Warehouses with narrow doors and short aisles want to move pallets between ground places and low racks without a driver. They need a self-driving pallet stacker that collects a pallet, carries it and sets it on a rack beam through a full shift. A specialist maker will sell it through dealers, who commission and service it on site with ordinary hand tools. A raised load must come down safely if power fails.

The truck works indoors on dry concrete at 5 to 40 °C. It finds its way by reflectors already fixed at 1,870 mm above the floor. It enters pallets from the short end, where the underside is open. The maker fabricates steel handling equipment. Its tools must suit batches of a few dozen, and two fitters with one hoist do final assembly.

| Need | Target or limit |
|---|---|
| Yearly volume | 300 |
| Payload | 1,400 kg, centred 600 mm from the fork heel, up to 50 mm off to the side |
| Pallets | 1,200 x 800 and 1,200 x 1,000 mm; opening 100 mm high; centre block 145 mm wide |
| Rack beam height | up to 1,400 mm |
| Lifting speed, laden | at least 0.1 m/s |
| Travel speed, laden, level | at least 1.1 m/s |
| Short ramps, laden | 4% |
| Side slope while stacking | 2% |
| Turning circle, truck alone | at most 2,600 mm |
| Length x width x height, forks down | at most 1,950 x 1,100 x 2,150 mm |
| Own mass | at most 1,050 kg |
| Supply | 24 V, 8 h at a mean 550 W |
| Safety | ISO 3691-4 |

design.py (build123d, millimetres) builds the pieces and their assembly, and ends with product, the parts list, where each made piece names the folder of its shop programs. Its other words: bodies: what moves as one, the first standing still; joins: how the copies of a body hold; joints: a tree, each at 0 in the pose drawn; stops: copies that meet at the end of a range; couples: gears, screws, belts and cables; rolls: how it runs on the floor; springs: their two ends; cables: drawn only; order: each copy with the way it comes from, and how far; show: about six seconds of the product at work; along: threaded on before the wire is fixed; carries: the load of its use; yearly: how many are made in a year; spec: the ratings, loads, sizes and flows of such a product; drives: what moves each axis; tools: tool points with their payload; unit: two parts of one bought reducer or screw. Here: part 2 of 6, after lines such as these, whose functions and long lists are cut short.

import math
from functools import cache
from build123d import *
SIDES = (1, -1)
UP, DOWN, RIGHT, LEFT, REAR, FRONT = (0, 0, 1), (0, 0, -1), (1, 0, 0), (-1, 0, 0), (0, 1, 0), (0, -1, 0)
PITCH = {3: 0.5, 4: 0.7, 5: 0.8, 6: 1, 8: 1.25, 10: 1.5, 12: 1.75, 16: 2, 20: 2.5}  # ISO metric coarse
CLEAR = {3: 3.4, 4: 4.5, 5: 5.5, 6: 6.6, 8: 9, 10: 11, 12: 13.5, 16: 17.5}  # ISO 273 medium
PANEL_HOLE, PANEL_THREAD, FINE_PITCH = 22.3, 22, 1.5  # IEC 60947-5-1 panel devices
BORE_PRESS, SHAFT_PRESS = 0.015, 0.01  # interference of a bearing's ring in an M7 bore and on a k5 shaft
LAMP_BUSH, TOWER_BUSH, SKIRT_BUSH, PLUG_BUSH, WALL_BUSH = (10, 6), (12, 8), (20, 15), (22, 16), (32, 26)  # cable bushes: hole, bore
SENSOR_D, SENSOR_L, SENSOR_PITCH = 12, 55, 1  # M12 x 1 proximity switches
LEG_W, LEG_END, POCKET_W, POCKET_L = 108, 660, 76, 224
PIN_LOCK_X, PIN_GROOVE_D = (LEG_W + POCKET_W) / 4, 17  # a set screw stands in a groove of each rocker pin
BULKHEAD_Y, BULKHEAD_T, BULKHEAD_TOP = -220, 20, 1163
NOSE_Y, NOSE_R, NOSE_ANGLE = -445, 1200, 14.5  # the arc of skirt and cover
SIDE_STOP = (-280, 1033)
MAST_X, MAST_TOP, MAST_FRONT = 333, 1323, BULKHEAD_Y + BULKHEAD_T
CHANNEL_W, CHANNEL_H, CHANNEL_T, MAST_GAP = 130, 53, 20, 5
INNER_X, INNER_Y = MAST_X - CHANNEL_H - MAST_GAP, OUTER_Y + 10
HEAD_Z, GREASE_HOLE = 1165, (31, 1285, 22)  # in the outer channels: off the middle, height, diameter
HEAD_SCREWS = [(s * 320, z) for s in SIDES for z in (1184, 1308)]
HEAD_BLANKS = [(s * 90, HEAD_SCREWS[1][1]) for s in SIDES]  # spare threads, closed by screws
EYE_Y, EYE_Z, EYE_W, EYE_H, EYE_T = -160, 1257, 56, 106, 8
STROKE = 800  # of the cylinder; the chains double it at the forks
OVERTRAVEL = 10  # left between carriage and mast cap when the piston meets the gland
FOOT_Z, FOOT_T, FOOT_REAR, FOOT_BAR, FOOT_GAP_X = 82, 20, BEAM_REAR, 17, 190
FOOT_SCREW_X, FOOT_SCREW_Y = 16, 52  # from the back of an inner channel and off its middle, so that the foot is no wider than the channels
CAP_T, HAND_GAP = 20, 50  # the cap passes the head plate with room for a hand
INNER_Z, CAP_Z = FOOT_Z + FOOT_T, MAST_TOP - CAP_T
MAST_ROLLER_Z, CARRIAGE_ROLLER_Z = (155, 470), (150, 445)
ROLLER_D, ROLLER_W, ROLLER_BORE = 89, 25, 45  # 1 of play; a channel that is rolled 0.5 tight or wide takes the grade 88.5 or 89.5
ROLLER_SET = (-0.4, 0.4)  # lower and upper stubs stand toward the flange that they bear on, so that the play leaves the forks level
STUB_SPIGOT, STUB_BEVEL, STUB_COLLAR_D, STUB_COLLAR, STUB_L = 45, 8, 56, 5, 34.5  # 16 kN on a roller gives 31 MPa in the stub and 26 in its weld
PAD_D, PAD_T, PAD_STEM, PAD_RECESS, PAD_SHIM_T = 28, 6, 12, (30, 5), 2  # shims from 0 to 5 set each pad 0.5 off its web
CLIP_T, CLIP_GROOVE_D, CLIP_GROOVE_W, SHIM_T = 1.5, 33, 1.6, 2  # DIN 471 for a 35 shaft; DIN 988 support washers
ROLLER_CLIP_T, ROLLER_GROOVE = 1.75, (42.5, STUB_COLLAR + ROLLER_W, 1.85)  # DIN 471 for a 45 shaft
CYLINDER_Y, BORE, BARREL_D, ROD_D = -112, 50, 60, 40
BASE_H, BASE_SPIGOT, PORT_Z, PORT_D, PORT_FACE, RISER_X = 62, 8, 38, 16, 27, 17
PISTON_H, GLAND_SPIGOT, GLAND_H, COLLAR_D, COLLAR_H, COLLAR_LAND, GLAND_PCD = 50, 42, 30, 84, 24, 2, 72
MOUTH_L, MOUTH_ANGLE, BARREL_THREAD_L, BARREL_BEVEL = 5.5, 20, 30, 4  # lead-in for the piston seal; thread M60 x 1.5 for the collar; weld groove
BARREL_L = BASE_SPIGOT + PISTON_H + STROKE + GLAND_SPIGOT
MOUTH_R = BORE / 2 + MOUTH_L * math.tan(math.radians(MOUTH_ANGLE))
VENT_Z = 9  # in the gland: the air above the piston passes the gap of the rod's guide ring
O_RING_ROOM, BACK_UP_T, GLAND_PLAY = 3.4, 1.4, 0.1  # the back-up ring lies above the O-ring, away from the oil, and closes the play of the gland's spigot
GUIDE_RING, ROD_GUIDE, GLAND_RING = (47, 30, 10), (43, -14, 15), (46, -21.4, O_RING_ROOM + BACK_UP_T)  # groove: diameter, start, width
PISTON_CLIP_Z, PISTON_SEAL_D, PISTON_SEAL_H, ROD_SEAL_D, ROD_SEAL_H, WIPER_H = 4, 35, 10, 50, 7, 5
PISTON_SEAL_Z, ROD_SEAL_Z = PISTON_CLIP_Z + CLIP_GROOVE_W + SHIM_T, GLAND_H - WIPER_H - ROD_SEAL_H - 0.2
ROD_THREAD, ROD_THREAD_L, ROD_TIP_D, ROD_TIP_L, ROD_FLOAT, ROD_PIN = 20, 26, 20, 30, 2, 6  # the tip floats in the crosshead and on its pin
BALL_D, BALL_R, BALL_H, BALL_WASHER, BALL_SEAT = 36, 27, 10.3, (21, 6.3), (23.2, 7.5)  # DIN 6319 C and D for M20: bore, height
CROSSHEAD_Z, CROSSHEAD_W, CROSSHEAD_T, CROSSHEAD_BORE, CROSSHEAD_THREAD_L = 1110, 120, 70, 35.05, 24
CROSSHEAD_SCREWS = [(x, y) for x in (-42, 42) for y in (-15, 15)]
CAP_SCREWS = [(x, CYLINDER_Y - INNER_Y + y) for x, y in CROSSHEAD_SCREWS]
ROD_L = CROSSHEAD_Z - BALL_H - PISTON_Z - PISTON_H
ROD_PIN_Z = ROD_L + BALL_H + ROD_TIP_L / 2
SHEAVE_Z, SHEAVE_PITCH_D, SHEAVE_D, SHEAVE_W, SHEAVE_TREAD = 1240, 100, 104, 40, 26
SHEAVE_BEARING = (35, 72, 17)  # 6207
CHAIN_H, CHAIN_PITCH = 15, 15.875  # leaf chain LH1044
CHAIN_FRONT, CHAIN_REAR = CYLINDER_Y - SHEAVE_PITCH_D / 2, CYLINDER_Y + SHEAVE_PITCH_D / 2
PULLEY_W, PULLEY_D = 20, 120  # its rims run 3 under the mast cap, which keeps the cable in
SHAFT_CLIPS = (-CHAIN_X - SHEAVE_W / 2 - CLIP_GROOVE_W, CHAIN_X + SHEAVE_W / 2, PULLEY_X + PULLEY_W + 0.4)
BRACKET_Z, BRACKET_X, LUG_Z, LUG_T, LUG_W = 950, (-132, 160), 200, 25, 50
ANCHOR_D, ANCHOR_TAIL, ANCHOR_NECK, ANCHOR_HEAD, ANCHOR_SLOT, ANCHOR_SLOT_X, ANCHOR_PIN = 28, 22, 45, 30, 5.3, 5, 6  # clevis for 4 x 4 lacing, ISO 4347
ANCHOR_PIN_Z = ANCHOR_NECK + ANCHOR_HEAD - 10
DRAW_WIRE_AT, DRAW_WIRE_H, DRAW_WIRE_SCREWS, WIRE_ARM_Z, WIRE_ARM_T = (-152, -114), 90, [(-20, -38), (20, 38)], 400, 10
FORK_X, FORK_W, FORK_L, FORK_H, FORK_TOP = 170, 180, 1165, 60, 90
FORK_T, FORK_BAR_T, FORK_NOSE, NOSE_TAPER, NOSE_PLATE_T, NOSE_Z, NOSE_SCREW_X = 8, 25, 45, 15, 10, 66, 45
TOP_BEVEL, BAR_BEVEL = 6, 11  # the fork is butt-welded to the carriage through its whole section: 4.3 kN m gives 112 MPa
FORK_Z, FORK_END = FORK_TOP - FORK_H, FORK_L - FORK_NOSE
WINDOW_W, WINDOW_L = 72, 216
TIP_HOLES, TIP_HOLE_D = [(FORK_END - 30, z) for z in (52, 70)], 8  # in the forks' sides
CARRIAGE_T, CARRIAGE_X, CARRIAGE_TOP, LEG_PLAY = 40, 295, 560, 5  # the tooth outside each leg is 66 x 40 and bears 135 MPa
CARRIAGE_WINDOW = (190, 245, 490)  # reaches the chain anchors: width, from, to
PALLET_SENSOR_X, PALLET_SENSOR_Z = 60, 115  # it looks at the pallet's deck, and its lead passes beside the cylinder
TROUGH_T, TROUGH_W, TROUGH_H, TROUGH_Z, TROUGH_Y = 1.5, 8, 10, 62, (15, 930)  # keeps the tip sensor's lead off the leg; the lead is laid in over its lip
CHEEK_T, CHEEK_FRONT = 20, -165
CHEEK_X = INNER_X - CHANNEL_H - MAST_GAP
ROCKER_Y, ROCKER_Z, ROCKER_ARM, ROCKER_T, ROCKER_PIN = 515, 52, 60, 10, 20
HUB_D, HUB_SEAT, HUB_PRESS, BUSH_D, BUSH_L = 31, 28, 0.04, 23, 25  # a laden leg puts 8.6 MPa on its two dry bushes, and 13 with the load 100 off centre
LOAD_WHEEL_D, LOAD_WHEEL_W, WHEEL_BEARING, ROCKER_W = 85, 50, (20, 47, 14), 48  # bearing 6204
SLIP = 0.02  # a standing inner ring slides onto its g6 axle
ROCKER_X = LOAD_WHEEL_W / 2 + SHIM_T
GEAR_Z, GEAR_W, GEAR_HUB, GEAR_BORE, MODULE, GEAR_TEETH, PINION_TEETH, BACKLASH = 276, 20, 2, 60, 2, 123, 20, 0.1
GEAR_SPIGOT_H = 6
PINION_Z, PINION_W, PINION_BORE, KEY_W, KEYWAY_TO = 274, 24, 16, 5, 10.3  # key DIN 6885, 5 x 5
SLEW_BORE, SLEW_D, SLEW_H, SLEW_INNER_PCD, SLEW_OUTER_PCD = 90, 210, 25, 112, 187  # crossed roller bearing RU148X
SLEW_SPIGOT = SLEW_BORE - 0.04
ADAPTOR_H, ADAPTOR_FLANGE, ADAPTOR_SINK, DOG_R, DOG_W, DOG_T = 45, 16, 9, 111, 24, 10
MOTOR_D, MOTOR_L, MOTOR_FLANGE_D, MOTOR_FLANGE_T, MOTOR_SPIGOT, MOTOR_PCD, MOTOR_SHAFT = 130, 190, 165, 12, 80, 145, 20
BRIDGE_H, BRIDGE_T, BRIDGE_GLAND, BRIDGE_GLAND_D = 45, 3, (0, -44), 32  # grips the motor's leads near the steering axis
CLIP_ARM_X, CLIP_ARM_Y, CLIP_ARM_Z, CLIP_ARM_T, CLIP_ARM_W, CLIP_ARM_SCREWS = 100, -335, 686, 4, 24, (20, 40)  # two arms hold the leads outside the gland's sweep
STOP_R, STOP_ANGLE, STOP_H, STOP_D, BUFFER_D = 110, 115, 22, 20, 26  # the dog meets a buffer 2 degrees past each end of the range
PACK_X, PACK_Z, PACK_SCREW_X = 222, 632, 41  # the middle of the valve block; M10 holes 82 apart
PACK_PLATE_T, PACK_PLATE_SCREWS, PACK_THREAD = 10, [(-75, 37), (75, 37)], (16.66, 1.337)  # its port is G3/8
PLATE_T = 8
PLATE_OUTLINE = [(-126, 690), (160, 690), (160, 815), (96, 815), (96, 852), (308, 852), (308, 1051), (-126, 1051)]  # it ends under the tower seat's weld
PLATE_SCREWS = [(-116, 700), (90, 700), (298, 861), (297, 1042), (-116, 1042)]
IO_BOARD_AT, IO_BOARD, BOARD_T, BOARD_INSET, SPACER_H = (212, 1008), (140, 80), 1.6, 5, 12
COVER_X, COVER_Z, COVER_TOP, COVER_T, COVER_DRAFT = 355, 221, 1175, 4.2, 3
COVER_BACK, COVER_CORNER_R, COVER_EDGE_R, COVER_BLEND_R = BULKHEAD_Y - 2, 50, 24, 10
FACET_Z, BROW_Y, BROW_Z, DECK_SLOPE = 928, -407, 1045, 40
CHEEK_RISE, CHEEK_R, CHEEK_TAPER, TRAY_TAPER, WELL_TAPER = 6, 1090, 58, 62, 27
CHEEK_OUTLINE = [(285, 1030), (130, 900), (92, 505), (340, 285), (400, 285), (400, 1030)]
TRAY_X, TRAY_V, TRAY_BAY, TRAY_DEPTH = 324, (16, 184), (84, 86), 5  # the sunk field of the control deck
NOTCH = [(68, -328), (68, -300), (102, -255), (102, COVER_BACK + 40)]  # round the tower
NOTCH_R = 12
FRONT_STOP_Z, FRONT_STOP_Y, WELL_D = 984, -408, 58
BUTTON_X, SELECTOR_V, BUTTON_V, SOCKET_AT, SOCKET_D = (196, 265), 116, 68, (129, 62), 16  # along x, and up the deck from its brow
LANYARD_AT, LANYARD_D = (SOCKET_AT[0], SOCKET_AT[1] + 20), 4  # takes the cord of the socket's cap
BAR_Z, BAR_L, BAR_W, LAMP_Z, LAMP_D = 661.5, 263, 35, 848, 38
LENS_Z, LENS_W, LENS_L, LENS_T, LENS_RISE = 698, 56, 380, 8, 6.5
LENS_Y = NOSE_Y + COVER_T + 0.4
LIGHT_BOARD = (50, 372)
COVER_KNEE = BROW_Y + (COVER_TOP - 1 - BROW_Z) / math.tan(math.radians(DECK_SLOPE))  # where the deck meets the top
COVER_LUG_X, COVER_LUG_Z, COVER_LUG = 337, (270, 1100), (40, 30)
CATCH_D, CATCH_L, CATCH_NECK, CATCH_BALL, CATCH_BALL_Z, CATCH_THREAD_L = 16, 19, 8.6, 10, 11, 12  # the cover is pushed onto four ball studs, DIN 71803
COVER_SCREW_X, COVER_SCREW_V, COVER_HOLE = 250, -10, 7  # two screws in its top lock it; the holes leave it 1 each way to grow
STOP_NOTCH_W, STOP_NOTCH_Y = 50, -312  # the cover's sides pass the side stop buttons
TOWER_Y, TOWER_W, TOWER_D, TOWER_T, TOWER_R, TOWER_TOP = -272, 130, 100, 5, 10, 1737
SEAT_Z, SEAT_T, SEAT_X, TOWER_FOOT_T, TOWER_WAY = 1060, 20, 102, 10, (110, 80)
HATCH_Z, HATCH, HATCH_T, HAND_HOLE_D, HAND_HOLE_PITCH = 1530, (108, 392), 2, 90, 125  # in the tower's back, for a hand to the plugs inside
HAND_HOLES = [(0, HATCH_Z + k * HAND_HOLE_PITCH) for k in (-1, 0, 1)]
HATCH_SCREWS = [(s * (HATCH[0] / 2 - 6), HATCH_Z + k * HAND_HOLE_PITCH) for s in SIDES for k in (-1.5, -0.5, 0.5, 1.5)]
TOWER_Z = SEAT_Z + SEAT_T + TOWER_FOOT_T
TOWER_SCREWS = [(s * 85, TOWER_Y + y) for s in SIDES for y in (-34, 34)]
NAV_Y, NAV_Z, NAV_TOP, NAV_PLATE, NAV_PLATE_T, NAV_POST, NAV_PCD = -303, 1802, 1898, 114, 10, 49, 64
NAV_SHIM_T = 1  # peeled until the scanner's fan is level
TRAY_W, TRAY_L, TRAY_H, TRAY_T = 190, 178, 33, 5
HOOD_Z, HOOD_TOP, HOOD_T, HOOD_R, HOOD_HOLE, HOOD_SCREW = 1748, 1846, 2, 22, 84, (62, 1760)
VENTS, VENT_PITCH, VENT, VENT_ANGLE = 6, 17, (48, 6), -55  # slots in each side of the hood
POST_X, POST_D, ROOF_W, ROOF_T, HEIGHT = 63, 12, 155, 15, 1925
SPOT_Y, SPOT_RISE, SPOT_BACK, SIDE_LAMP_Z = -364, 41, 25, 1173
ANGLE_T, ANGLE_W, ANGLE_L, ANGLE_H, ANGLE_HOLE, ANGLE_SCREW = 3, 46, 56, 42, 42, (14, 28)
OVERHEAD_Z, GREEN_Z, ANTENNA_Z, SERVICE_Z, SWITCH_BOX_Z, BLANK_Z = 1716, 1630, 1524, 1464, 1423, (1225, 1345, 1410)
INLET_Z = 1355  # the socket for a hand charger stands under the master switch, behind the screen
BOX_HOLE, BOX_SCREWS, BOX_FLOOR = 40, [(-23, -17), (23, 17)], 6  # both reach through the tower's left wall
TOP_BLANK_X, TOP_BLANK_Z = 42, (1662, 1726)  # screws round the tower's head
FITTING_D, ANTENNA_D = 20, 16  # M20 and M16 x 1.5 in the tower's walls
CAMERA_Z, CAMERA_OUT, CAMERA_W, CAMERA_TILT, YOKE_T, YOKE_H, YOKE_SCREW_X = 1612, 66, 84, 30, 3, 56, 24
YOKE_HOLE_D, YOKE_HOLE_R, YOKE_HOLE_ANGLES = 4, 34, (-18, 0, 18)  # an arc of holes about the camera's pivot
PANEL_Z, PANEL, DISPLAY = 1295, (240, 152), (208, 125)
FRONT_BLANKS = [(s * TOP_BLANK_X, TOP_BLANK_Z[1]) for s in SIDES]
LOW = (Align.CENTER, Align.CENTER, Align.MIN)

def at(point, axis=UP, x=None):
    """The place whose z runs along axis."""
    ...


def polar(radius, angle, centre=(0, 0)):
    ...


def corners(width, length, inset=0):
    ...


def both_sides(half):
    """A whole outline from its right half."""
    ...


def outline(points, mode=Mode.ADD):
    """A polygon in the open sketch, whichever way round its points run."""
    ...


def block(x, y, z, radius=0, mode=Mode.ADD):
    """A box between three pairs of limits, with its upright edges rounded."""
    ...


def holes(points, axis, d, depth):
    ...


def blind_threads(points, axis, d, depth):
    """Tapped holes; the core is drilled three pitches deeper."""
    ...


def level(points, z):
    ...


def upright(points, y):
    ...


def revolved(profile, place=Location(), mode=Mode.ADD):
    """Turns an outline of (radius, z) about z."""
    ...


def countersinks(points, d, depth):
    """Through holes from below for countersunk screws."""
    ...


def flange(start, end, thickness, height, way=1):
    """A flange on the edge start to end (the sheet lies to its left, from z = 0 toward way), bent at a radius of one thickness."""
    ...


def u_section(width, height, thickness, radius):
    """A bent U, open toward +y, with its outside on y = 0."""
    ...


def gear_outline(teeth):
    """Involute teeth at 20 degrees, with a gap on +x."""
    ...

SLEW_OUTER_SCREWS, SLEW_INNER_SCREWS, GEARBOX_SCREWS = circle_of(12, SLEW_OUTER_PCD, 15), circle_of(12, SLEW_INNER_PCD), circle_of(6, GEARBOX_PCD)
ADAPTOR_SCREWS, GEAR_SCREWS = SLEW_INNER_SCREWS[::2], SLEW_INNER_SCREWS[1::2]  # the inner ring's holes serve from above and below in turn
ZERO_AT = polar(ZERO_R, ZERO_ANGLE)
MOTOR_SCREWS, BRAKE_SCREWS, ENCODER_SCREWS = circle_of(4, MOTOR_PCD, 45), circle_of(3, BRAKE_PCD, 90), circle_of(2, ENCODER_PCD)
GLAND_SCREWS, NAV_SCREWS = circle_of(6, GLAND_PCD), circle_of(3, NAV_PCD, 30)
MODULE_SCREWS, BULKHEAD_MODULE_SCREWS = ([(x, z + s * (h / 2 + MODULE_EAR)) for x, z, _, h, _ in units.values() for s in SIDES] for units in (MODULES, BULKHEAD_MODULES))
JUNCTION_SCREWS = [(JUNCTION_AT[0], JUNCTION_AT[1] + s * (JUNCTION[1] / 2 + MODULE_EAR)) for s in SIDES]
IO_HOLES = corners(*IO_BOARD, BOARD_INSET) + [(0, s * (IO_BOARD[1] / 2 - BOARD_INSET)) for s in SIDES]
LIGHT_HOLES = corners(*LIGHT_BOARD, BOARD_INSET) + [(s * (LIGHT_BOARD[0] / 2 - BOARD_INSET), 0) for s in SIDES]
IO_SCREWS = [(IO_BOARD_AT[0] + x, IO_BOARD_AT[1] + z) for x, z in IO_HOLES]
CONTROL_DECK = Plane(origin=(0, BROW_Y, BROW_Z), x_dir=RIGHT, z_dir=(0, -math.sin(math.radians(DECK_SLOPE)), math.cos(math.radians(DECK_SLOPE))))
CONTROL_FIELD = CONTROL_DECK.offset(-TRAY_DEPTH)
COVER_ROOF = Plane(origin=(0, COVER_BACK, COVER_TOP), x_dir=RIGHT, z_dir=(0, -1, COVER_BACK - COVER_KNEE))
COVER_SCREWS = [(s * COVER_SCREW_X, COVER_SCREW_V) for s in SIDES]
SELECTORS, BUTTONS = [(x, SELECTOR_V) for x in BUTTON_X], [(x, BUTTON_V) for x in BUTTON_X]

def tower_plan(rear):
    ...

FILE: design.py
def make_mast_head_plate():
    with BuildPart() as plate:
        with BuildSketch(Plane.XZ):
            outline(both_sides([(MAST_X, HEAD_Z), (MAST_X, MAST_TOP - 7), (MAST_X - 7, MAST_TOP)]))
        extrude(amount=BULKHEAD_T)
        holes(upright(HEAD_SCREWS, 0), FRONT, CLEAR[8], BULKHEAD_T)
        holes(upright(HEAD_BLANKS, 0), FRONT, 6, BULKHEAD_T)
    return plate.part


def make_lifting_eye():
    with BuildPart() as eye:
        with BuildSketch(Plane.YZ):
            Rectangle(EYE_W, EYE_H - EYE_W / 2, align=(Align.CENTER, Align.MIN))
            with Locations((0, EYE_H - EYE_W / 2)):
                Circle(EYE_W / 2)
            with Locations((0, EYE_H - EYE_W / 2 - 3)):
                SlotOverall(32, 24, rotation=90, mode=Mode.SUBTRACT)
        extrude(amount=EYE_T / 2, both=True)
    return eye.part


FOOT_SCREWS = [(s * (INNER_X - FOOT_SCREW_X), INNER_Y + y) for s in SIDES for y in (-FOOT_SCREW_Y, FOOT_SCREW_Y)]


def make_mast_foot():
    """Ties the inner channels behind the cylinder; the carriage comes down on it."""
    with BuildPart() as foot:
        with BuildSketch() as plan:
            front = INNER_Y - CHANNEL_W / 2  # flush with the channels, to pass the top limit switch
            outline(both_sides([(FOOT_GAP_X, FOOT_REAR - FOOT_BAR), (FOOT_GAP_X, front), (INNER_X, front), (INNER_X, FOOT_REAR)]))
            fillet(plan.vertices().group_by(Axis.Y)[1], 10)
        extrude(amount=FOOT_T)
        countersinks(level(FOOT_SCREWS, 0), 10, FOOT_T)
    return foot.part


def make_mast_cap():
    """z = 0 is its upper face, and z runs down. Between the channels its front edge is set back from the head plate."""
    front, edge, inside = -CHANNEL_W / 2, MAST_FRONT + HAND_GAP - INNER_Y, INNER_X - CHANNEL_H
    with BuildPart() as cap:
        with BuildSketch() as plan:
            outline(both_sides([(inside, edge), (inside, front), (INNER_X, front), (INNER_X, CHANNEL_W / 2)]))
            fillet(plan.vertices().group_by(Axis.Y)[1], 10)
        extrude(amount=CAP_T)
        countersinks(level(CAP_SCREWS, 0), 10, CAP_T)
    return cap.part


def make_crosshead():
    with BuildPart() as head:
        Box(CROSSHEAD_W, CROSSHEAD_T, CAP_Z - CROSSHEAD_Z, align=LOW)
        holes([(-CROSSHEAD_W / 2, 0, SHEAVE_Z - CROSSHEAD_Z)], RIGHT, CROSSHEAD_BORE, CROSSHEAD_W)
        socket = ROD_TIP_D / 2 + ROD_FLOAT
        revolved([(0, 0), (socket + 1, 0), (socket, 1), (socket, ROD_TIP_L + 4), (0, ROD_TIP_L + 4)], mode=Mode.SUBTRACT)
        blind_threads(level(CROSSHEAD_SCREWS, CAP_Z - CROSSHEAD_Z), DOWN, 10, CROSSHEAD_THREAD_L)
        holes([(0, CROSSHEAD_T / 2, ROD_TIP_L / 2)], FRONT, ROD_PIN, CROSSHEAD_T)
        holes([(0, CROSSHEAD_T / 2, SHEAVE_Z - CROSSHEAD_Z)], FRONT, 10, CROSSHEAD_T / 2)  # set screw for the shaft
    return head.part


def clip_groove(z, r):
    return [(r, z), (CLIP_GROOVE_D / 2, z), (CLIP_GROOVE_D / 2, z + CLIP_GROOVE_W), (r, z + CLIP_GROOVE_W)]


def make_sheave_shaft():
    r, low, high = (SHEAVE_BEARING[0] - SLIP) / 2, SHAFT_CLIPS[0] - 5, SHAFT_CLIPS[-1] + CLIP_GROOVE_W + 5
    with BuildPart() as shaft:
        revolved([(0, low), (r - 1, low), (r, low + 1), *(p for z in SHAFT_CLIPS for p in clip_groove(z, r)), (r, high - 1), (r - 1, high), (0, high)])
    return shaft.part


def make_sheave():
    seat, w, tread = (SHEAVE_BEARING[1] - BORE_PRESS) / 2, SHEAVE_W / 2, (SHEAVE_PITCH_D - CHAIN_H) / 2
    rib = w - SHEAVE_BEARING[2]
    half = [(seat - 3, rib), (seat, rib), (seat, w - 0.5), (seat + 0.5, w), (SHEAVE_D / 2 - 1, w), (SHEAVE_D / 2, w - 1), (SHEAVE_D / 2, SHEAVE_TREAD / 2), (tread, SHEAVE_TREAD / 2)]
    with BuildPart() as sheave:
        revolved([*half, *((r, -z) for r, z in reversed(half))])
    return sheave.part


def bearing_spacer(bearing, width):
    """Stands between the inner rings of two bearings in a wheel of this width."""
    with BuildPart() as spacer:
        add(make_ring(bearing[0] + 0.2, bearing[0] + 7, width - 2 * bearing[2]))
        chamfer(spacer.edges().filter_by(GeomType.CIRCLE), 0.3)
    return spacer.part


def make_sheave_spacer():
    return bearing_spacer(SHEAVE_BEARING, SHEAVE_W)


def make_cable_pulley():
    bore, tread, rim = SHEAVE_BEARING[0] / 2 + 0.15, SHEAVE_PITCH_D / 2 - 3, PULLEY_D / 2
    with BuildPart() as pulley:
        revolved([(bore, 0), (rim, 0), (rim, 5), (tread, 5), (tread, PULLEY_W - 5), (rim, PULLEY_W - 5), (rim, PULLEY_W), (bore, PULLEY_W)])
    return pulley.part


def make_chain_anchor():
    """A bolt whose head has three fingers; z = 0 is the top of the plate that it goes through."""
    r, tail, top = ANCHOR_D / 2, -LUG_T - ANCHOR_TAIL, ANCHOR_NECK + ANCHOR_HEAD
    with BuildPart() as anchor:
        revolved([(0, tail), (6.5, tail), (8, tail + 1.5), (8, ANCHOR_NECK), (r, ANCHOR_NECK), (r, top - 1), (r - 1, top), (0, top)])
        for x in (-ANCHOR_SLOT_X, ANCHOR_SLOT_X):
            block((x - ANCHOR_SLOT / 2, x + ANCHOR_SLOT / 2), (-r, r), (ANCHOR_PIN_Z - 10, top), mode=Mode.SUBTRACT)
        holes([(-r, 0, ANCHOR_PIN_Z)], RIGHT, ANCHOR_PIN, ANCHOR_D)
    return anchor.part


def make_roller_stub(recess=PAD_RECESS):
    """Its spigot fills the web, and is welded all round in the bevel at its end."""
    spigot, seat, collar = STUB_SPIGOT / 2 - 0.05, (ROLLER_BORE + SHAFT_PRESS) / 2, STUB_COLLAR_D / 2
    with BuildPart() as stub:
        revolved([(0, -CHANNEL_T), (spigot - STUB_BEVEL, -CHANNEL_T), (spigot, STUB_BEVEL - CHANNEL_T), (spigot, 0), (collar, 0), (collar, STUB_COLLAR), (seat, STUB_COLLAR),
                  *groove(seat, ROLLER_GROOVE), (seat, STUB_L - 0.8), (seat - 0.8, STUB_L), (0, STUB_L)])
        holes([(0, 0, STUB_L)], DOWN, PAD_STEM, PAD_RECESS[1] + 14)
        if recess:
            holes([(0, 0, STUB_L)], DOWN, *recess)
    return stub.part


def make_wear_pad():
    """Takes the side thrust on the channel's web."""
    stem = PAD_STEM / 2 + 0.04
    with BuildPart() as pad:
        revolved([(0, -13), (stem - 0.8, -13), (stem, -12.2), (stem, 0), (PAD_D / 2, 0), (PAD_D / 2, PAD_T - 1), (PAD_D / 2 - 1, PAD_T), (0, PAD_T)])
    return pad.part


def make_carriage_plate():
    """Notched over the legs; the tip sensor's lead passes on the inner side of each."""
    inner, outer, under = FORK_X - FORK_W / 2 + FORK_BAR_T, FORK_X + LEG_W / 2 + LEG_PLAY, FORK_TOP - FORK_T
    width, low, high = CARRIAGE_WINDOW
    with BuildPart() as plate:
        with BuildSketch(Plane.XZ) as face:
            outline(both_sides([(inner, FORK_Z), (inner, under), (outer, under), (outer, FORK_Z), (CARRIAGE_X, FORK_Z), (CARRIAGE_X, LUG_Z),
                                (CHEEK_X + 30, CARRIAGE_TOP - 30), (CHEEK_X, CARRIAGE_TOP)]))
            fillet([v for v in face.vertices() if abs(v.Y - under) < 1], 6)
            with Locations((0, (low + high) / 2)):
                RectangleRounded(width, high - low, 25, mode=Mode.SUBTRACT)
        extrude(amount=CARRIAGE_T)
        holes([(PALLET_SENSOR_X, 0, PALLET_SENSOR_Z)], FRONT, SENSOR_D, CARRIAGE_T)
        blind_threads(upright(JUNCTION_SCREWS, -CARRIAGE_T), REAR, 5, 12)
    return plate.part


def make_carriage_cheek():
    top = CAP_Z - STROKE - OVERTRAVEL
    with BuildPart() as cheek:
        with BuildSketch(Plane.YZ) as face:
            outline([(CHEEK_FRONT, INNER_Z), (-CARRIAGE_T, INNER_Z), (-CARRIAGE_T, top), (CHEEK_FRONT, top)])
            fillet(face.vertices().group_by(Axis.X)[0], 15)
        extrude(amount=CHEEK_T / 2, both=True)
        holes([(CHEEK_T / 2, INNER_Y + y, z) for y, z in zip(ROLLER_SET, CARRIAGE_ROLLER_Z)], LEFT, STUB_SPIGOT, CHEEK_T)
    return cheek.part


def make_chain_lug():
    with BuildPart() as lug:
        with BuildSketch() as plan:
            outline(both_sides([(LUG_W / 2, -LUG_W / 2), (LUG_W / 2, -CARRIAGE_T - CHAIN_REAR)]))
            fillet(plan.vertices().group_by(Axis.Y)[0], 20)
        extrude(amount=LUG_T)
        holes([(0, 0, 0)], UP, CLEAR[16], LUG_T)
    return lug.part


def make_wire_arm():
    with BuildPart() as arm:
        with BuildSketch():
            Rectangle(CHEEK_X - CHEEK_T + DRAW_WIRE_AT[0], 26, align=(Align.MAX, Align.CENTER))
            Circle(13)
        extrude(amount=WIRE_ARM_T)
        holes([(0, 0, 0)], UP, 6, WIRE_ARM_T)
    return arm.part


def make_fork_top(bevel=TOP_BEVEL):
    with BuildPart() as top:
        with BuildSketch():
            Rectangle(FORK_W, FORK_END, align=(Align.CENTER, Align.MIN))
            with Locations((0, ROCKER_Y)):
                RectangleRounded(WINDOW_W, WINDOW_L, 16, mode=Mode.SUBTRACT)
        extrude(amount=-FORK_T)
        if bevel:
            chamfer(top.edges().group_by(Axis.Y)[0].sort_by(Axis.Z)[-1], bevel)
    return top.part


def make_fork_bar(bevel=BAR_BEVEL):
    under = FORK_TOP - FORK_T
    with BuildPart() as bar:
        with BuildSketch(Plane.YZ):
            outline([(0, FORK_Z), (LEG_END + 100, FORK_Z), (FORK_END, FORK_Z + 10), (FORK_END, under), (0, under)])
        extrude(amount=FORK_BAR_T / 2, both=True)
        holes([(FORK_BAR_T / 2, y, z) for y, z in TIP_HOLES], LEFT, TIP_HOLE_D, FORK_BAR_T)
        if bevel:
            chamfer(bar.edges().group_by(Axis.Y)[0].filter_by(Axis.Z), bevel)
    return bar.part


def make_cable_trough():
    """An angle whose free edge lies on x = 0, against the fork's inner bar."""
    half, floor = (TROUGH_Y[1] - TROUGH_Y[0]) / 2, TROUGH_W - 2 * TROUGH_T
    with BuildPart() as trough:
        block((0, floor), (-half, half), (0, TROUGH_T))
        flange((floor, -half), (floor, half), TROUGH_T, TROUGH_H)
    return trough.part


def make_fork_end_plate():
    with BuildPart() as plate:
        with BuildSketch(Plane.XZ):
            outline(both_sides([(FORK_W / 2 - FORK_BAR_T, FORK_Z + 12), (FORK_W / 2 - FORK_BAR_T, FORK_TOP - FORK_T)]))
            with Locations((0, NOSE_Z)):
                Circle(6, mode=Mode.SUBTRACT)
        extrude(amount=NOSE_PLATE_T)
        holes([(s * NOSE_SCREW_X, 0, NOSE_Z) for s in SIDES], FRONT, CLEAR[5], NOSE_PLATE_T)
    return plate.part


# ---------------------------------------------------------------- load wheel rockers

AXLE_DROP = LOAD_WHEEL_D / 2 - ROCKER_Z


def make_rocker_plate(tapped=True):
    with BuildPart() as plate:
        with BuildSketch(Plane.YZ):
            with Locations((0, AXLE_DROP)):
                SlotCenterToCenter(2 * ROCKER_ARM, ROCKER_W)
            Circle(23)
        extrude(amount=ROCKER_T / 2, both=True)
        holes([(ROCKER_T / 2, 0, 0)], LEFT, HUB_SEAT, ROCKER_T)
        holes([(ROCKER_T / 2, s * ROCKER_ARM, AXLE_DROP) for s in SIDES], LEFT, WHEEL_BEARING[0], ROCKER_T)
        if tapped:
            holes([(0, s * ROCKER_ARM, AXLE_DROP) for s in SIDES], UP, 5, ROCKER_W / 2)  # set screws for the axles
    return plate.part


def make_rocker_hub():
    """Pressed into both plates; a bush lies in each end."""
    bore, seat, end = BUSH_D / 2, (HUB_SEAT + HUB_PRESS) / 2, ROCKER_X + ROCKER_T
    half = [(HUB_D / 2, ROCKER_X), (seat, ROCKER_X), (seat, end - 0.5), (seat - 0.5, end), (bore + 0.5, end), (bore, end - 0.5)]
    with BuildPart() as hub:
        revolved([*half, *((r, -z) for r, z in reversed(half))])
    return hub.part


def make_wheel_axle():
    with BuildPart() as axle:
        Cylinder((WHEEL_BEARING[0] - SLIP) / 2, 2 * (ROCKER_X + ROCKER_T) - 1)
        chamfer(axle.edges().filter_by(GeomType.CIRCLE), 0.8)
    return axle.part


def make_wheel_spacer():
    return bearing_spacer(WHEEL_BEARING, LOAD_WHEEL_W)


def make_rocker_pin():
    with BuildPart() as pin:
        Cylinder(ROCKER_PIN / 2 - 0.02, LEG_W - 2)
        chamfer(pin.edges().filter_by(GeomType.CIRCLE), 1)
        revolved(groove(ROCKER_PIN, (PIN_GROOVE_D, PIN_LOCK_X - 4.25, 8.5)), mode=Mode.SUBTRACT)
    return pin.part


# ---------------------------------------------------------------- lift cylinder

def groove(radius, size):
    d, start, width = size
    return [(radius, start), (d / 2, start), (d / 2, start + width), (radius, start + width)]


def make_cylinder_base():
    r, spigot, top = BARREL_D / 2, BORE / 2 - 0.05, BASE_H + BASE_SPIGOT
    with BuildPart() as base:
        revolved([(0, 0), (r - 1, 0), (r, 1), (r, BASE_H - BARREL_BEVEL), (r - BARREL_BEVEL, BASE_H), (spigot, BASE_H), (spigot, top - 1), (spigot - 1, top), (0, top)])
        blind_threads([(0, 0, 0)], UP, 12, 18)
        holes([(-RISER_X, 0, top)], DOWN, 8, top - PORT_Z)
        holes([(r, 0, PORT_Z)], LEFT, 24, r - PORT_FACE)  # spot face
        holes([(PORT_FACE, 0, PORT_Z)], LEFT, PORT_D, 14)  # port M16 x 1.5, ISO 9974
        holes([(PORT_FACE, 0, PORT_Z)], LEFT, PORT_D - FINE_PITCH, 18.5)
        holes([(PORT_FACE, 0, PORT_Z)], LEFT, 9, PORT_FACE + RISER_X + 4)
    return base.part


def make_cylinder_barrel():
    """Honed tube; no hole or step breaks its bore."""
    r = BARREL_D / 2
    with BuildPart() as barrel:
        revolved([(BORE / 2, 0), (r, 0), (r, BARREL_L - 1), (r - 1, BARREL_L), (MOUTH_R, BARREL_L), (BORE / 2, BARREL_L - MOUTH_L)])
    return barrel.part


def make_cylinder_collar(bore=BARREL_D / 2):
    """Screwed onto the barrel, and locked by the gland's screws."""
    r, mouth = COLLAR_D / 2, BARREL_D / 2 + 0.5
    with BuildPart() as collar:
        revolved([(mouth, 0), (r - 0.5, 0), (r, 0.5), (r, COLLAR_H - 0.5), (r - 0.5, COLLAR_H), (mouth, COLLAR_H), (bore, COLLAR_H - mouth + bore), (bore, mouth - bore)])
        holes(level(GLAND_SCREWS, 0), UP, 6, COLLAR_H)
    return collar.part

def make_cylinder_gland():
    bore, spigot, r, seat = ROD_D / 2 + 0.5, (BORE - GLAND_PLAY) / 2, COLLAR_D / 2, ROD_SEAL_D / 2
    with BuildPart() as gland:
        revolved([(bore + 0.5, -GLAND_SPIGOT), (spigot - 1, -GLAND_SPIGOT), (spigot, 1 - GLAND_SPIGOT), *groove(spigot, GLAND_RING), (spigot, 0), (r, 0), (r, GLAND_H - 1), (r - 1, GLAND_H),
                  (seat + 0.5, GLAND_H), (seat, GLAND_H - 0.5), (seat, ROD_SEAL_Z), (bore, ROD_SEAL_Z), *groove(bore, ROD_GUIDE)[::-1], (bore, 0.5 - GLAND_SPIGOT)])
        holes(level(GLAND_SCREWS, 0), UP, CLEAR[6], GLAND_H)
        holes([(0, -r, VENT_Z)], REAR, 5, 8)
        holes([(0, -r, VENT_Z)], REAR, 5 - PITCH[5], r)
    return gland.part


def make_piston():
    r, seat, shoulder = BORE / 2 - 0.15, PISTON_SEAL_D / 2, PISTON_SEAL_Z + PISTON_SEAL_H + 0.2
    with BuildPart() as piston:
        revolved([(0, 0), (seat - 1, 0), (seat, 1), *clip_groove(PISTON_CLIP_Z, seat), (seat, shoulder), (r, shoulder), *groove(r, GUIDE_RING), (r, PISTON_H - 1), (r - 1, PISTON_H), (0, PISTON_H)])
        blind_threads([(0, 0, PISTON_H)], DOWN, ROD_THREAD, ROD_THREAD_L + 5)
    return piston.part


def make_piston_rod(pin_hole=ROD_PIN + 2 * ROD_FLOAT):
    r, thread, tip, top = ROD_D / 2, ROD_THREAD / 2, ROD_TIP_D / 2, ROD_L + BALL_H + ROD_TIP_L
    with BuildPart() as rod:
        revolved([(0, -ROD_THREAD_L), (thread - 2, -ROD_THREAD_L), (thread, 2 - ROD_THREAD_L), (thread, -5), (thread - 2, -5), (thread - 2, 0), (r - 1, 0), (r, 1),
                  (r, ROD_L - 3), (r - 1, ROD_L), (tip, ROD_L), (tip, top - 3), (tip - 3, top), (0, top)])
        if pin_hole:
            holes([(0, r, ROD_PIN_Z)], FRONT, pin_hole, ROD_D)
    return rod.part


# ---------------------------------------------------------------- steering

def make_ring_gear():
    hub, spigot, top = SLEW_INNER_PCD / 2 + 12, SLEW_SPIGOT / 2, GEAR_W + GEAR_HUB
    end = top + GEAR_SPIGOT_H
    with BuildPart() as gear:
        extrude(gear_outline(GEAR_TEETH), amount=GEAR_W, dir=UP)
        revolved([(0, GEAR_W), (hub + 2 * GEAR_HUB, GEAR_W), (hub, top), (spigot, top), (spigot, end - 1), (spigot - 1, end), (0, end)])
        revolved([(0, 0), (GEAR_BORE / 2 + 0.8, 0), (GEAR_BORE / 2, 0.8), (GEAR_BORE / 2, end), (0, end)], mode=Mode.SUBTRACT)
        countersinks(level(GEAR_SCREWS, 0), 8, top)
        holes(level(GEARBOX_SCREWS, 0), UP, CLEAR[8], end)
        blind_threads([(*ZERO_AT, GEAR_W)], DOWN, 4, 10)  # for the zero switch's target
    return gear.part


def make_steering_pinion():
    with BuildPart() as pinion:
        extrude(gear_outline(PINION_TEETH), amount=PINION_W, dir=UP)
        holes([(0, 0, 0)], UP, PINION_BORE, PINION_W)
        block((0, KEYWAY_TO), (-KEY_W / 2, KEY_W / 2), (0, PINION_W), mode=Mode.SUBTRACT)
    return pinion.part


def make_motor_adaptor():
    spigot, neck, r, under = SLEW_SPIGOT / 2, SLEW_INNER_PCD / 2 + 9, MOTOR_FLANGE_D / 2, ADAPTOR_H - ADAPTOR_FLANGE
    with BuildPart() as adaptor:
        revolved([(20, -6), (spigot - 1, -6), (spigot, -5), (spigot, 0), (neck, 0), (neck, under), (r, under), (r, ADAPTOR_H - 1), (r - 1, ADAPTOR_H),
                  (MOTOR_SPIGOT / 2 + 0.5, ADAPTOR_H), (MOTOR_SPIGOT / 2, ADAPTOR_H - 0.5), (MOTOR_SPIGOT / 2, ADAPTOR_H - 5), (20, ADAPTOR_H - 5)])
        holes(level(ADAPTOR_SCREWS, 0), UP, CLEAR[8], ADAPTOR_H)
        holes(level(ADAPTOR_SCREWS, ADAPTOR_H), DOWN, 15, ADAPTOR_SINK)
        holes(level(MOTOR_SCREWS, ADAPTOR_H), DOWN, 8, ADAPTOR_FLANGE)
    return adaptor.part


def make_stop_dog():
    """Welded to the adaptor's rim."""
    with BuildPart() as dog:
        with BuildSketch():
            Circle(DOG_R)
            Circle(MOTOR_FLANGE_D / 2, mode=Mode.SUBTRACT)
            Rectangle(DOG_W, DOG_R + 1, align=(Align.CENTER, Align.MAX), mode=Mode.INTERSECT)
        extrude(amount=DOG_T)
    return dog.part


def make_steering_stop():
    """A post whose collar keeps the buffer on."""
    bore, r = CLEAR[10] / 2, STOP_D / 2
    with BuildPart() as post:
        revolved([(bore, 0), (r - 0.5, 0), (r, 0.5), (r, STOP_H - 2), (BUFFER_D / 2 - 1, STOP_H - 2), (BUFFER_D / 2 - 1, STOP_H), (bore, STOP_H)])
    return post.part


def make_cable_bridge():
    """Stands on two of the brake's screws."""
    with BuildPart() as bridge:
        with BuildSketch() as plan:
            (x, y), front = BRAKE_SCREWS[2], BRIDGE_GLAND[1] - 24
            outline(both_sides([(20, front), (x + 10, y - 10), (x + 10, y + 10)]))
            fillet(plan.vertices(), 8)
            with Locations(BRIDGE_GLAND):
                Circle(BRIDGE_GLAND_D / 2 + 0.25, mode=Mode.SUBTRACT)
            with Locations(*BRAKE_SCREWS[1:]):
                Circle(CLEAR[6] / 2, mode=Mode.SUBTRACT)
        extrude(amount=BRIDGE_T)
    return bridge.part


def make_clip_arm():
    """An angle: its upright leg hangs on y = 0, and the clip stands on z = 0."""
    t, half, reach = CLIP_ARM_T, CLIP_ARM_W / 2, CLIP_ARM_Y - BULKHEAD_Y
    with BuildPart() as arm:
        block((-half, half), (reach - half, -2 * t), (-t, 0))
        fillet(arm.edges().filter_by(Axis.Z).group_by(Axis.Y)[0], 6)
        flange((half, -2 * t), (-half, -2 * t), t, CLIP_ARM_SCREWS[-1] + half, way=-1)
        holes([(0, reach, 0)], DOWN, CLEAR[6], t)
        holes([(0, 0, -drop) for drop in CLIP_ARM_SCREWS], FRONT, CLEAR[6], t)
    return arm.part


# ---------------------------------------------------------------- electrics

def make_pack_plate():
    """Carries the power pack, which then comes off to the front with the mast down."""
    with BuildPart() as plate:
        with BuildSketch() as face:
            outline(both_sides([(58, -24), (58, 22), (89, 22), (89, 52)]))
            fillet(face.vertices(), 5)
            with Locations(*PACK_PLATE_SCREWS):
                Circle(CLEAR[8] / 2, mode=Mode.SUBTRACT)
        extrude(amount=PACK_PLATE_T)
        countersinks([(s * PACK_SCREW_X, 0, 0) for s in SIDES], 10, PACK_PLATE_T)
    return plate.part


def make_electrical_plate():
    with BuildPart() as plate:
        with BuildSketch(Plane.XZ) as face:
            outline(PLATE_OUTLINE)
            fillet(face.vertices(), 5)
        extrude(amount=PLATE_T)
        for points, d in ((PLATE_SCREWS, CLEAR[6]), (MODULE_SCREWS, 5), (IO_SCREWS, 3)):
            holes(upright(points, 0), FRONT, d, PLATE_T)
    return plate.part


def bare_board(size, screws):
    with BuildPart() as board:
        Box(*size, BOARD_T, align=LOW)
        holes(level(screws, 0), UP, 3.2, BOARD_T)
    return board.part


def make_io_board():
    return bare_board(IO_BOARD, IO_HOLES)


def make_light_board():
    return bare_board(LIGHT_BOARD, LIGHT_HOLES)


# ---------------------------------------------------------------- cover

def cover_side(y):
    """Half the cover's width at y; its sides lean in toward the front for draft."""
    return COVER_X - (COVER_BACK - y) * math.tan(math.radians(COVER_DRAFT))


def cover_plan(inset, back, rise=0, radius=NOSE_R, corner=COVER_CORNER_R):
    with BuildSketch() as plan:
        outline(both_sides([(cover_side(y) - inset - rise / 4, y) for y in (NOSE_Y - 20, back)]))
        with Locations((0, NOSE_Y - rise + radius)):
            Circle(radius - inset, mode=Mode.INTERSECT)
        fillet(plan.vertices().group_by(Axis.Y)[0], corner - inset)
    return plan.sketch


def lean(taper):
    """How far a sloping wall's outline moves for each millimetre of the cover's thickness."""
    return math.tan(math.radians(45 - taper / 2))


def creases(part):
    """The edges at which a raised or sunk panel's flank meets the faces beside it."""
    beside = {}
    for face in part.faces():
        for edge in face.edges():
            beside.setdefault(edge, []).append(face)
    return [e for e, faces in beside.items() if len(faces) == 2 and 25 < faces[0].normal_at(e @ 0.5).get_angle(faces[1].normal_at(e @ 0.5)) < 60]


def cover_form(inset, past=0):
    """The solid that the cover's outside bounds (inset 0), or its inside (inset COVER_T); it runs on by past at the open edges."""
    low, back, slope = COVER_Z - past, COVER_BACK + past, math.tan(math.radians(DECK_SLOPE))
    with BuildPart() as form:
        extrude(at((0, 0, low)) * cover_plan(inset, back), amount=COVER_TOP + 20 - low, dir=UP)
        with BuildSketch(Plane.YZ) as side:
            top = COVER_TOP + 60 / (COVER_BACK - COVER_KNEE)
            outline([(BROW_Y - 80, 0), (COVER_BACK + 60, 0), (COVER_BACK + 60, top), (COVER_KNEE, COVER_TOP - 1), (BROW_Y - 80, BROW_Z - 80 * slope)])
            fillet([v for v in side.vertices() if abs(v.X - COVER_KNEE) < 1], COVER_EDGE_R + 8)
            if inset:
                offset(amount=-inset, kind=Kind.INTERSECTION)
        extrude(amount=COVER_X + 20, both=True, mode=Mode.INTERSECT)
        rim = [e for e in form.edges() if e.bounding_box().min.Z > BROW_Z - 60 and e.bounding_box().min.Y < back - 1 and e.bounding_box().size.X < 2 * COVER_X - 60]
        fillet(rim, COVER_EDGE_R - inset)
        facet = Plane(origin=(0, NOSE_Y, FACET_Z), x_dir=RIGHT, z_dir=(0, FACET_Z - BROW_Z, BROW_Y - NOSE_Y))
        split(bisect_by=facet.offset(-inset), keep=Keep.BOTTOM)
        fillet(form.edges(Select.LAST).filter_by(Axis.X), COVER_BLEND_R - inset)

        with BuildPart(mode=Mode.PRIVATE) as cheek:  # the raised panel on each side of the light bar
            with BuildSketch() as panel:
                outline(CHEEK_OUTLINE)
                fillet(panel.vertices().sort_by(Axis.X)[:2], 45)
                fillet(panel.vertices().sort_by_distance(CHEEK_OUTLINE[0])[0], 30)
                if inset:
                    offset(amount=-inset * lean(CHEEK_TAPER), kind=Kind.INTERSECTION)
            root = Plane(origin=(0, NOSE_Y - 6 + inset, 0), x_dir=(math.cos(math.radians(8.5)), math.sin(math.radians(8.5)), 0), z_dir=(math.sin(math.radians(8.5)), -math.cos(math.radians(8.5)), 0))
            extrude(root.offset(-16) * offset(panel.sketch, 16 * math.tan(math.radians(CHEEK_TAPER)), kind=Kind.INTERSECTION, mode=Mode.PRIVATE), amount=26, taper=CHEEK_TAPER)
            extrude(at((0, 0, low)) * cover_plan(inset, back, CHEEK_RISE, CHEEK_R, COVER_CORNER_R + 12), amount=COVER_TOP, dir=UP, mode=Mode.INTERSECT)
            fillet(creases(cheek.part), COVER_BLEND_R - inset)
        add([cheek.part, mirror(cheek.part, about=Plane.YZ, mode=Mode.PRIVATE)])
        fillet([e for e in creases(form.part) if (e @ 0.5).Z < BROW_Z - 9], COVER_BLEND_R + inset)

        with BuildSketch(mode=Mode.PRIVATE) as field:  # the sunk field round the tower
            outline(both_sides([(TRAY_BAY[0], TRAY_BAY[1]), (TRAY_BAY[0], TRAY_V[1]), (TRAY_X, TRAY_V[1]), (TRAY_X, TRAY_V[0] + 38), (TRAY_X - 40, TRAY_V[0])]))
            fillet(field.vertices(), 24)
            offset(amount=1 + inset * lean(TRAY_TAPER))
        extrude(CONTROL_DECK.offset(0.5 - inset) * field.sketch, amount=-TRAY_DEPTH - 0.5, taper=TRAY_TAPER, mode=Mode.SUBTRACT)
        for depth, radius in ((inset + TRAY_DEPTH, COVER_BLEND_R + inset), (inset, COVER_BLEND_R - inset)):
            places = {e: CONTROL_DECK.to_local_coords(e @ 0.5) for e in creases(form.part)}
            fillet([e for e, p in places.items() if abs(p.Z + depth) < 0.01 and p.Y > TRAY_V[0] / 2], radius)
        well = WELL_D / 2 + inset * lean(WELL_TAPER)
        revolved([(0, -inset), (well, -inset), (well + 50 * math.tan(math.radians(WELL_TAPER)), 50 - inset), (0, 50 - inset)], at((0, FRONT_STOP_Y, FRONT_STOP_Z), FRONT), Mode.SUBTRACT)
        floor = form.edges(Select.LAST).filter_by(GeomType.CIRCLE)
        fillet(form.edges(Select.LAST).filter_by(GeomType.ELLIPSE), 8 - inset)
        fillet(floor, 4 + inset)
    return form.part


def lens_windows(play=0):
    with BuildSketch() as windows:
        with Locations((0, BAR_Z - LENS_Z)):
            SlotOverall(BAR_L + play, BAR_W + play, rotation=90)
        with Locations((0, LAMP_Z - LENS_Z)):
            Circle((LAMP_D + play) / 2)
    return windows.sketch


def tower_notch():
    with BuildSketch() as notch:
        outline(both_sides(NOTCH))
        fillet([v for v in notch.vertices() if v.Y < NOTCH[-1][1] - 1], NOTCH_R)
    return notch.sketch


def make_cover():
    with BuildPart() as cover:
        add(cover_form(0))
        add(cover_form(COVER_T, past=10), mode=Mode.SUBTRACT)
        extrude(at((0, 0, BROW_Z)) * tower_notch(), amount=COVER_TOP, dir=UP, mode=Mode.SUBTRACT)
        with BuildSketch(Plane.YZ):
            with Locations((COVER_BACK, SIDE_STOP[1])):
                SlotOverall(2 * (COVER_BACK - STOP_NOTCH_Y), STOP_NOTCH_W)
        extrude(amount=COVER_X + 1, both=True, mode=Mode.SUBTRACT)
        extrude(at((0, LENS_Y + 2, LENS_Z), FRONT) * lens_windows(1), amount=20, mode=Mode.SUBTRACT)
        holes([(0, FRONT_STOP_Y - 1, FRONT_STOP_Z)], REAR, PANEL_HOLE, COVER_T + 2)
        with Locations(CONTROL_FIELD):
            with Locations(*SELECTORS, *BUTTONS):
                Cylinder(PANEL_HOLE / 2, 4 * COVER_T, mode=Mode.SUBTRACT)
            with Locations(SOCKET_AT):
                Cylinder(SOCKET_D / 2 + 0.15, 4 * COVER_T, mode=Mode.SUBTRACT)
            with Locations(LANYARD_AT):
                Cylinder(LANYARD_D / 2, 4 * COVER_T, mode=Mode.SUBTRACT)
        with Locations(COVER_ROOF), Locations(*COVER_SCREWS):
            Cylinder(COVER_HOLE / 2, 4 * COVER_T, mode=Mode.SUBTRACT)
    return cover.part


def make_cover_lug():
    """Glued inside the cover's side; z runs forward from the bulkhead, and the face at +x follows the cover's draft."""
    (height, length), inside = COVER_LUG, -CATCH_D
    with BuildPart() as lug:
        with BuildSketch(Plane.XZ):
            outline([(inside, 0), *((cover_side(BULKHEAD_Y - z) - COVER_T - 0.1 - COVER_LUG_X, z) for z in (0, length)), (inside, length)])
        extrude(amount=height / 2, both=True)
        holes([(0, 0, 0)], UP, CATCH_D, CATCH_L)
    return lug.part


def make_light_lens():
    with BuildPart() as lens:
        with BuildSketch():
            RectangleRounded(LENS_W, LENS_L, 5)
        extrude(amount=-LENS_T)
        extrude(lens_windows(), amount=LENS_RISE)
        chamfer(lens.edges().group_by(Axis.Z)[-1], 2)
        holes(level(LIGHT_HOLES, -LENS_T), UP, 3, LENS_T)
    return lens.part


# ---------------------------------------------------------------- tower

def make_tower_foot():
    with BuildPart() as foot:
        extrude(tower_plan(BULKHEAD_Y - 1), amount=TOWER_FOOT_T, dir=UP)
        holes(level(TOWER_SCREWS, 0), UP, CLEAR[10], TOWER_FOOT_T)
    return foot.part


def make_tower_column():
    def wall(side, heights, d, y=0):
        holes([(side * TOWER_W / 2, y, z - TOWER_Z) for z in heights], (-side, 0, 0), d, TOWER_T)

    with BuildPart() as column:
        with BuildSketch():
            RectangleRounded(TOWER_W, TOWER_D, TOWER_R)
            RectangleRounded(TOWER_W - 2 * TOWER_T, TOWER_D - 2 * TOWER_T, TOWER_R - TOWER_T, mode=Mode.SUBTRACT)
        extrude(amount=TOWER_TOP - TOWER_Z)
        for s in SIDES:
            wall(s, (GREEN_Z,), FITTING_D)
            wall(s, (ANTENNA_Z,), ANTENNA_D)
            wall(s, TOP_BLANK_Z, 6)
            wall(s, (OVERHEAD_Z - ANGLE_SCREW[1],), TOWER_BUSH[0])
            for y in (-ANGLE_SCREW[0], ANGLE_SCREW[0]):
                wall(s, (OVERHEAD_Z - ANGLE_SCREW[1],), 5, y)
        wall(1, BLANK_Z, 6)
        wall(1, (SERVICE_Z,), FITTING_D)
        wall(-1, (SWITCH_BOX_Z, INLET_Z), BOX_HOLE)
        for rise, y in BOX_SCREWS:
            wall(-1, (SWITCH_BOX_Z + rise, INLET_Z + rise), 5, y)
        for points, d in (([(0, PANEL_Z)], 24), ([(0, CAMERA_Z)], PLUG_BUSH[0]), ([(0, TOWER_TOP - SPOT_RISE)], TOWER_BUSH[0]), ([(s * YOKE_SCREW_X, CAMERA_Z) for s in SIDES], 5), (FRONT_BLANKS, 6)):
            holes([(x, -TOWER_D / 2, z - TOWER_Z) for x, z in points], REAR, d, TOWER_T)
        for points, d in ((HAND_HOLES, HAND_HOLE_D), (HATCH_SCREWS, 4)):
            holes([(x, TOWER_D / 2, z - TOWER_Z) for x, z in points], FRONT, d, TOWER_T)
    return column.part


def make_tower_hatch():
    with BuildPart() as hatch:
        with BuildSketch():
            RectangleRounded(*HATCH, 6)
            with Locations(*[(x, z - HATCH_Z) for x, z in HATCH_SCREWS]):
                Circle(CLEAR[4] / 2, mode=Mode.SUBTRACT)
        extrude(amount=HATCH_T)
    return hatch.part


def make_scanner_tray():
    with BuildPart() as tray:
        extrude(Plane.XZ * u_section(TRAY_W, TRAY_H, TRAY_T, 2 * TRAY_T), amount=TRAY_L / 2, both=True)
        holes([(0, TOWER_Y - NAV_Y, 0)], UP, WALL_BUSH[0], TRAY_T)
        holes([(0, SPOT_Y - NAV_Y, 0)], UP, CLEAR[6], TRAY_T)
        holes(level(corners(2 * NAV_POST, 2 * NAV_POST), 0), UP, 5, TRAY_T)
        holes([(-TRAY_W / 2, s * HOOD_SCREW[0], HOOD_SCREW[1] - TOWER_TOP) for s in SIDES], RIGHT, CLEAR[4], TRAY_W)
    return tray.part


def make_scanner_hood():
    width, height = TRAY_W - 2 * TRAY_T, HOOD_TOP - HOOD_Z
    with BuildPart() as hood:
        extrude(Plane.XZ.rotated((0, 180, 0)) * u_section(width, height, HOOD_T, HOOD_R), amount=TRAY_L / 2, both=True)
        with BuildSketch(Plane.YZ):
            outline(both_sides([(TRAY_L / 2, -height), (TRAY_L / 2, 22 - height), (ROOF_W / 2, -HOOD_R), (ROOF_W / 2, 0)]))
            with Locations((0, -46)), GridLocations(VENT_PITCH, 0, VENTS, 1):
                SlotOverall(*VENT, rotation=VENT_ANGLE, mode=Mode.SUBTRACT)
        extrude(amount=width, both=True, mode=Mode.INTERSECT)
        holes([(0, 0, 0)], DOWN, HOOD_HOLE, HOOD_T)
        holes(level(corners(2 * POST_X, 2 * POST_X), 0), DOWN, CLEAR[5], HOOD_T)
        holes([(-width / 2, s * HOOD_SCREW[0], HOOD_SCREW[1] - HOOD_TOP) for s in SIDES], RIGHT, CLEAR[4], width)
    return hood.part


ROOF_POST_L, NAV_POST_L = HEIGHT - ROOF_T - HOOD_TOP, NAV_Z - NAV_PLATE_T - NAV_SHIM_T - TOWER_TOP - TRAY_T


def make_roof_post():
    with BuildPart() as post:
        Cylinder(POST_D / 2, ROOF_POST_L, align=LOW)
        chamfer(post.edges().filter_by(GeomType.CIRCLE), 0.5)
        blind_threads([(0, 0, 0)], UP, 5, 12)
        blind_threads([(0, 0, ROOF_POST_L)], DOWN, 5, 12)
    return post.part


def make_scanner_roof():
    with BuildPart() as roof:
        with BuildSketch():
            RectangleRounded(ROOF_W, ROOF_W, 8)
        extrude(amount=ROOF_T)
        blind_threads(level(corners(2 * POST_X, 2 * POST_X), 0), UP, 5, 9)
    return roof.part


def make_levelling_post():
    with BuildPart() as post:
        revolved([(0, 0), (7, 0), (7, 28), (5, 28), (5, NAV_POST_L), (0, NAV_POST_L)])
        blind_threads([(0, 0, 0)], UP, 5, 12)
        blind_threads([(0, 0, NAV_POST_L)], DOWN, 5, 12)
    return post.part


def make_levelling_plate():
    with BuildPart() as plate:
        with BuildSketch():
            RectangleRounded(NAV_PLATE, NAV_PLATE, 8)
            Circle(14, mode=Mode.SUBTRACT)
        extrude(amount=-NAV_PLATE_T)
        holes(level(corners(2 * NAV_POST, 2 * NAV_POST) + NAV_SCREWS, 0), DOWN, CLEAR[5], NAV_PLATE_T)
    return plate.part


def make_lamp_bracket():
    """An angle: its upright leg lies on x = 0, and the lamp or sensor sits on the other."""
    with BuildPart() as bracket:
        block((2 * ANGLE_T, ANGLE_L), (-ANGLE_W / 2, ANGLE_W / 2), (0, ANGLE_T))
        flange((2 * ANGLE_T, ANGLE_W / 2), (2 * ANGLE_T, -ANGLE_W / 2), ANGLE_T, ANGLE_H)
        holes([(ANGLE_HOLE, 0, 0)], UP, CLEAR[6], ANGLE_T)
        holes([(0, s * ANGLE_SCREW[0], ANGLE_SCREW[1]) for s in SIDES], RIGHT, CLEAR[5], ANGLE_T)
        holes([(0, 0, ANGLE_SCREW[1])], RIGHT, TOWER_BUSH[0] + 0.5, ANGLE_T)
    return bracket.part


def make_camera_yoke():
    """z = 0 lies on the tower's front."""
    width, reach = CAMERA_W + 2 * YOKE_T, CAMERA_OUT + 16
    with BuildPart() as yoke:
        extrude(Plane.XZ * u_section(width, reach, YOKE_T, 2 * YOKE_T), amount=YOKE_H / 2, both=True)
        with BuildSketch(Plane.YZ) as ear:
            outline(both_sides([(YOKE_H / 2, 0), (YOKE_H / 2, CAMERA_OUT - 30), (14, reach)]))
            fillet(ear.vertices().group_by(Axis.Y)[-1], 10)
        extrude(amount=width, both=True, mode=Mode.INTERSECT)
        holes([(-width / 2, 0, CAMERA_OUT)], RIGHT, CLEAR[6], width)
        holes([(-width / 2, *polar(YOKE_HOLE_R, angle - 90, (0, CAMERA_OUT))) for angle in YOKE_HOLE_ANGLES], RIGHT, YOKE_HOLE_D, width)
        holes([(s * YOKE_SCREW_X, 0, 0) for s in SIDES], UP, CLEAR[5], YOKE_T)
        holes([(0, 0, 0)], UP, PLUG_BUSH[0] + 0.5, YOKE_T)  # passes the camera's plug
    return yoke.part
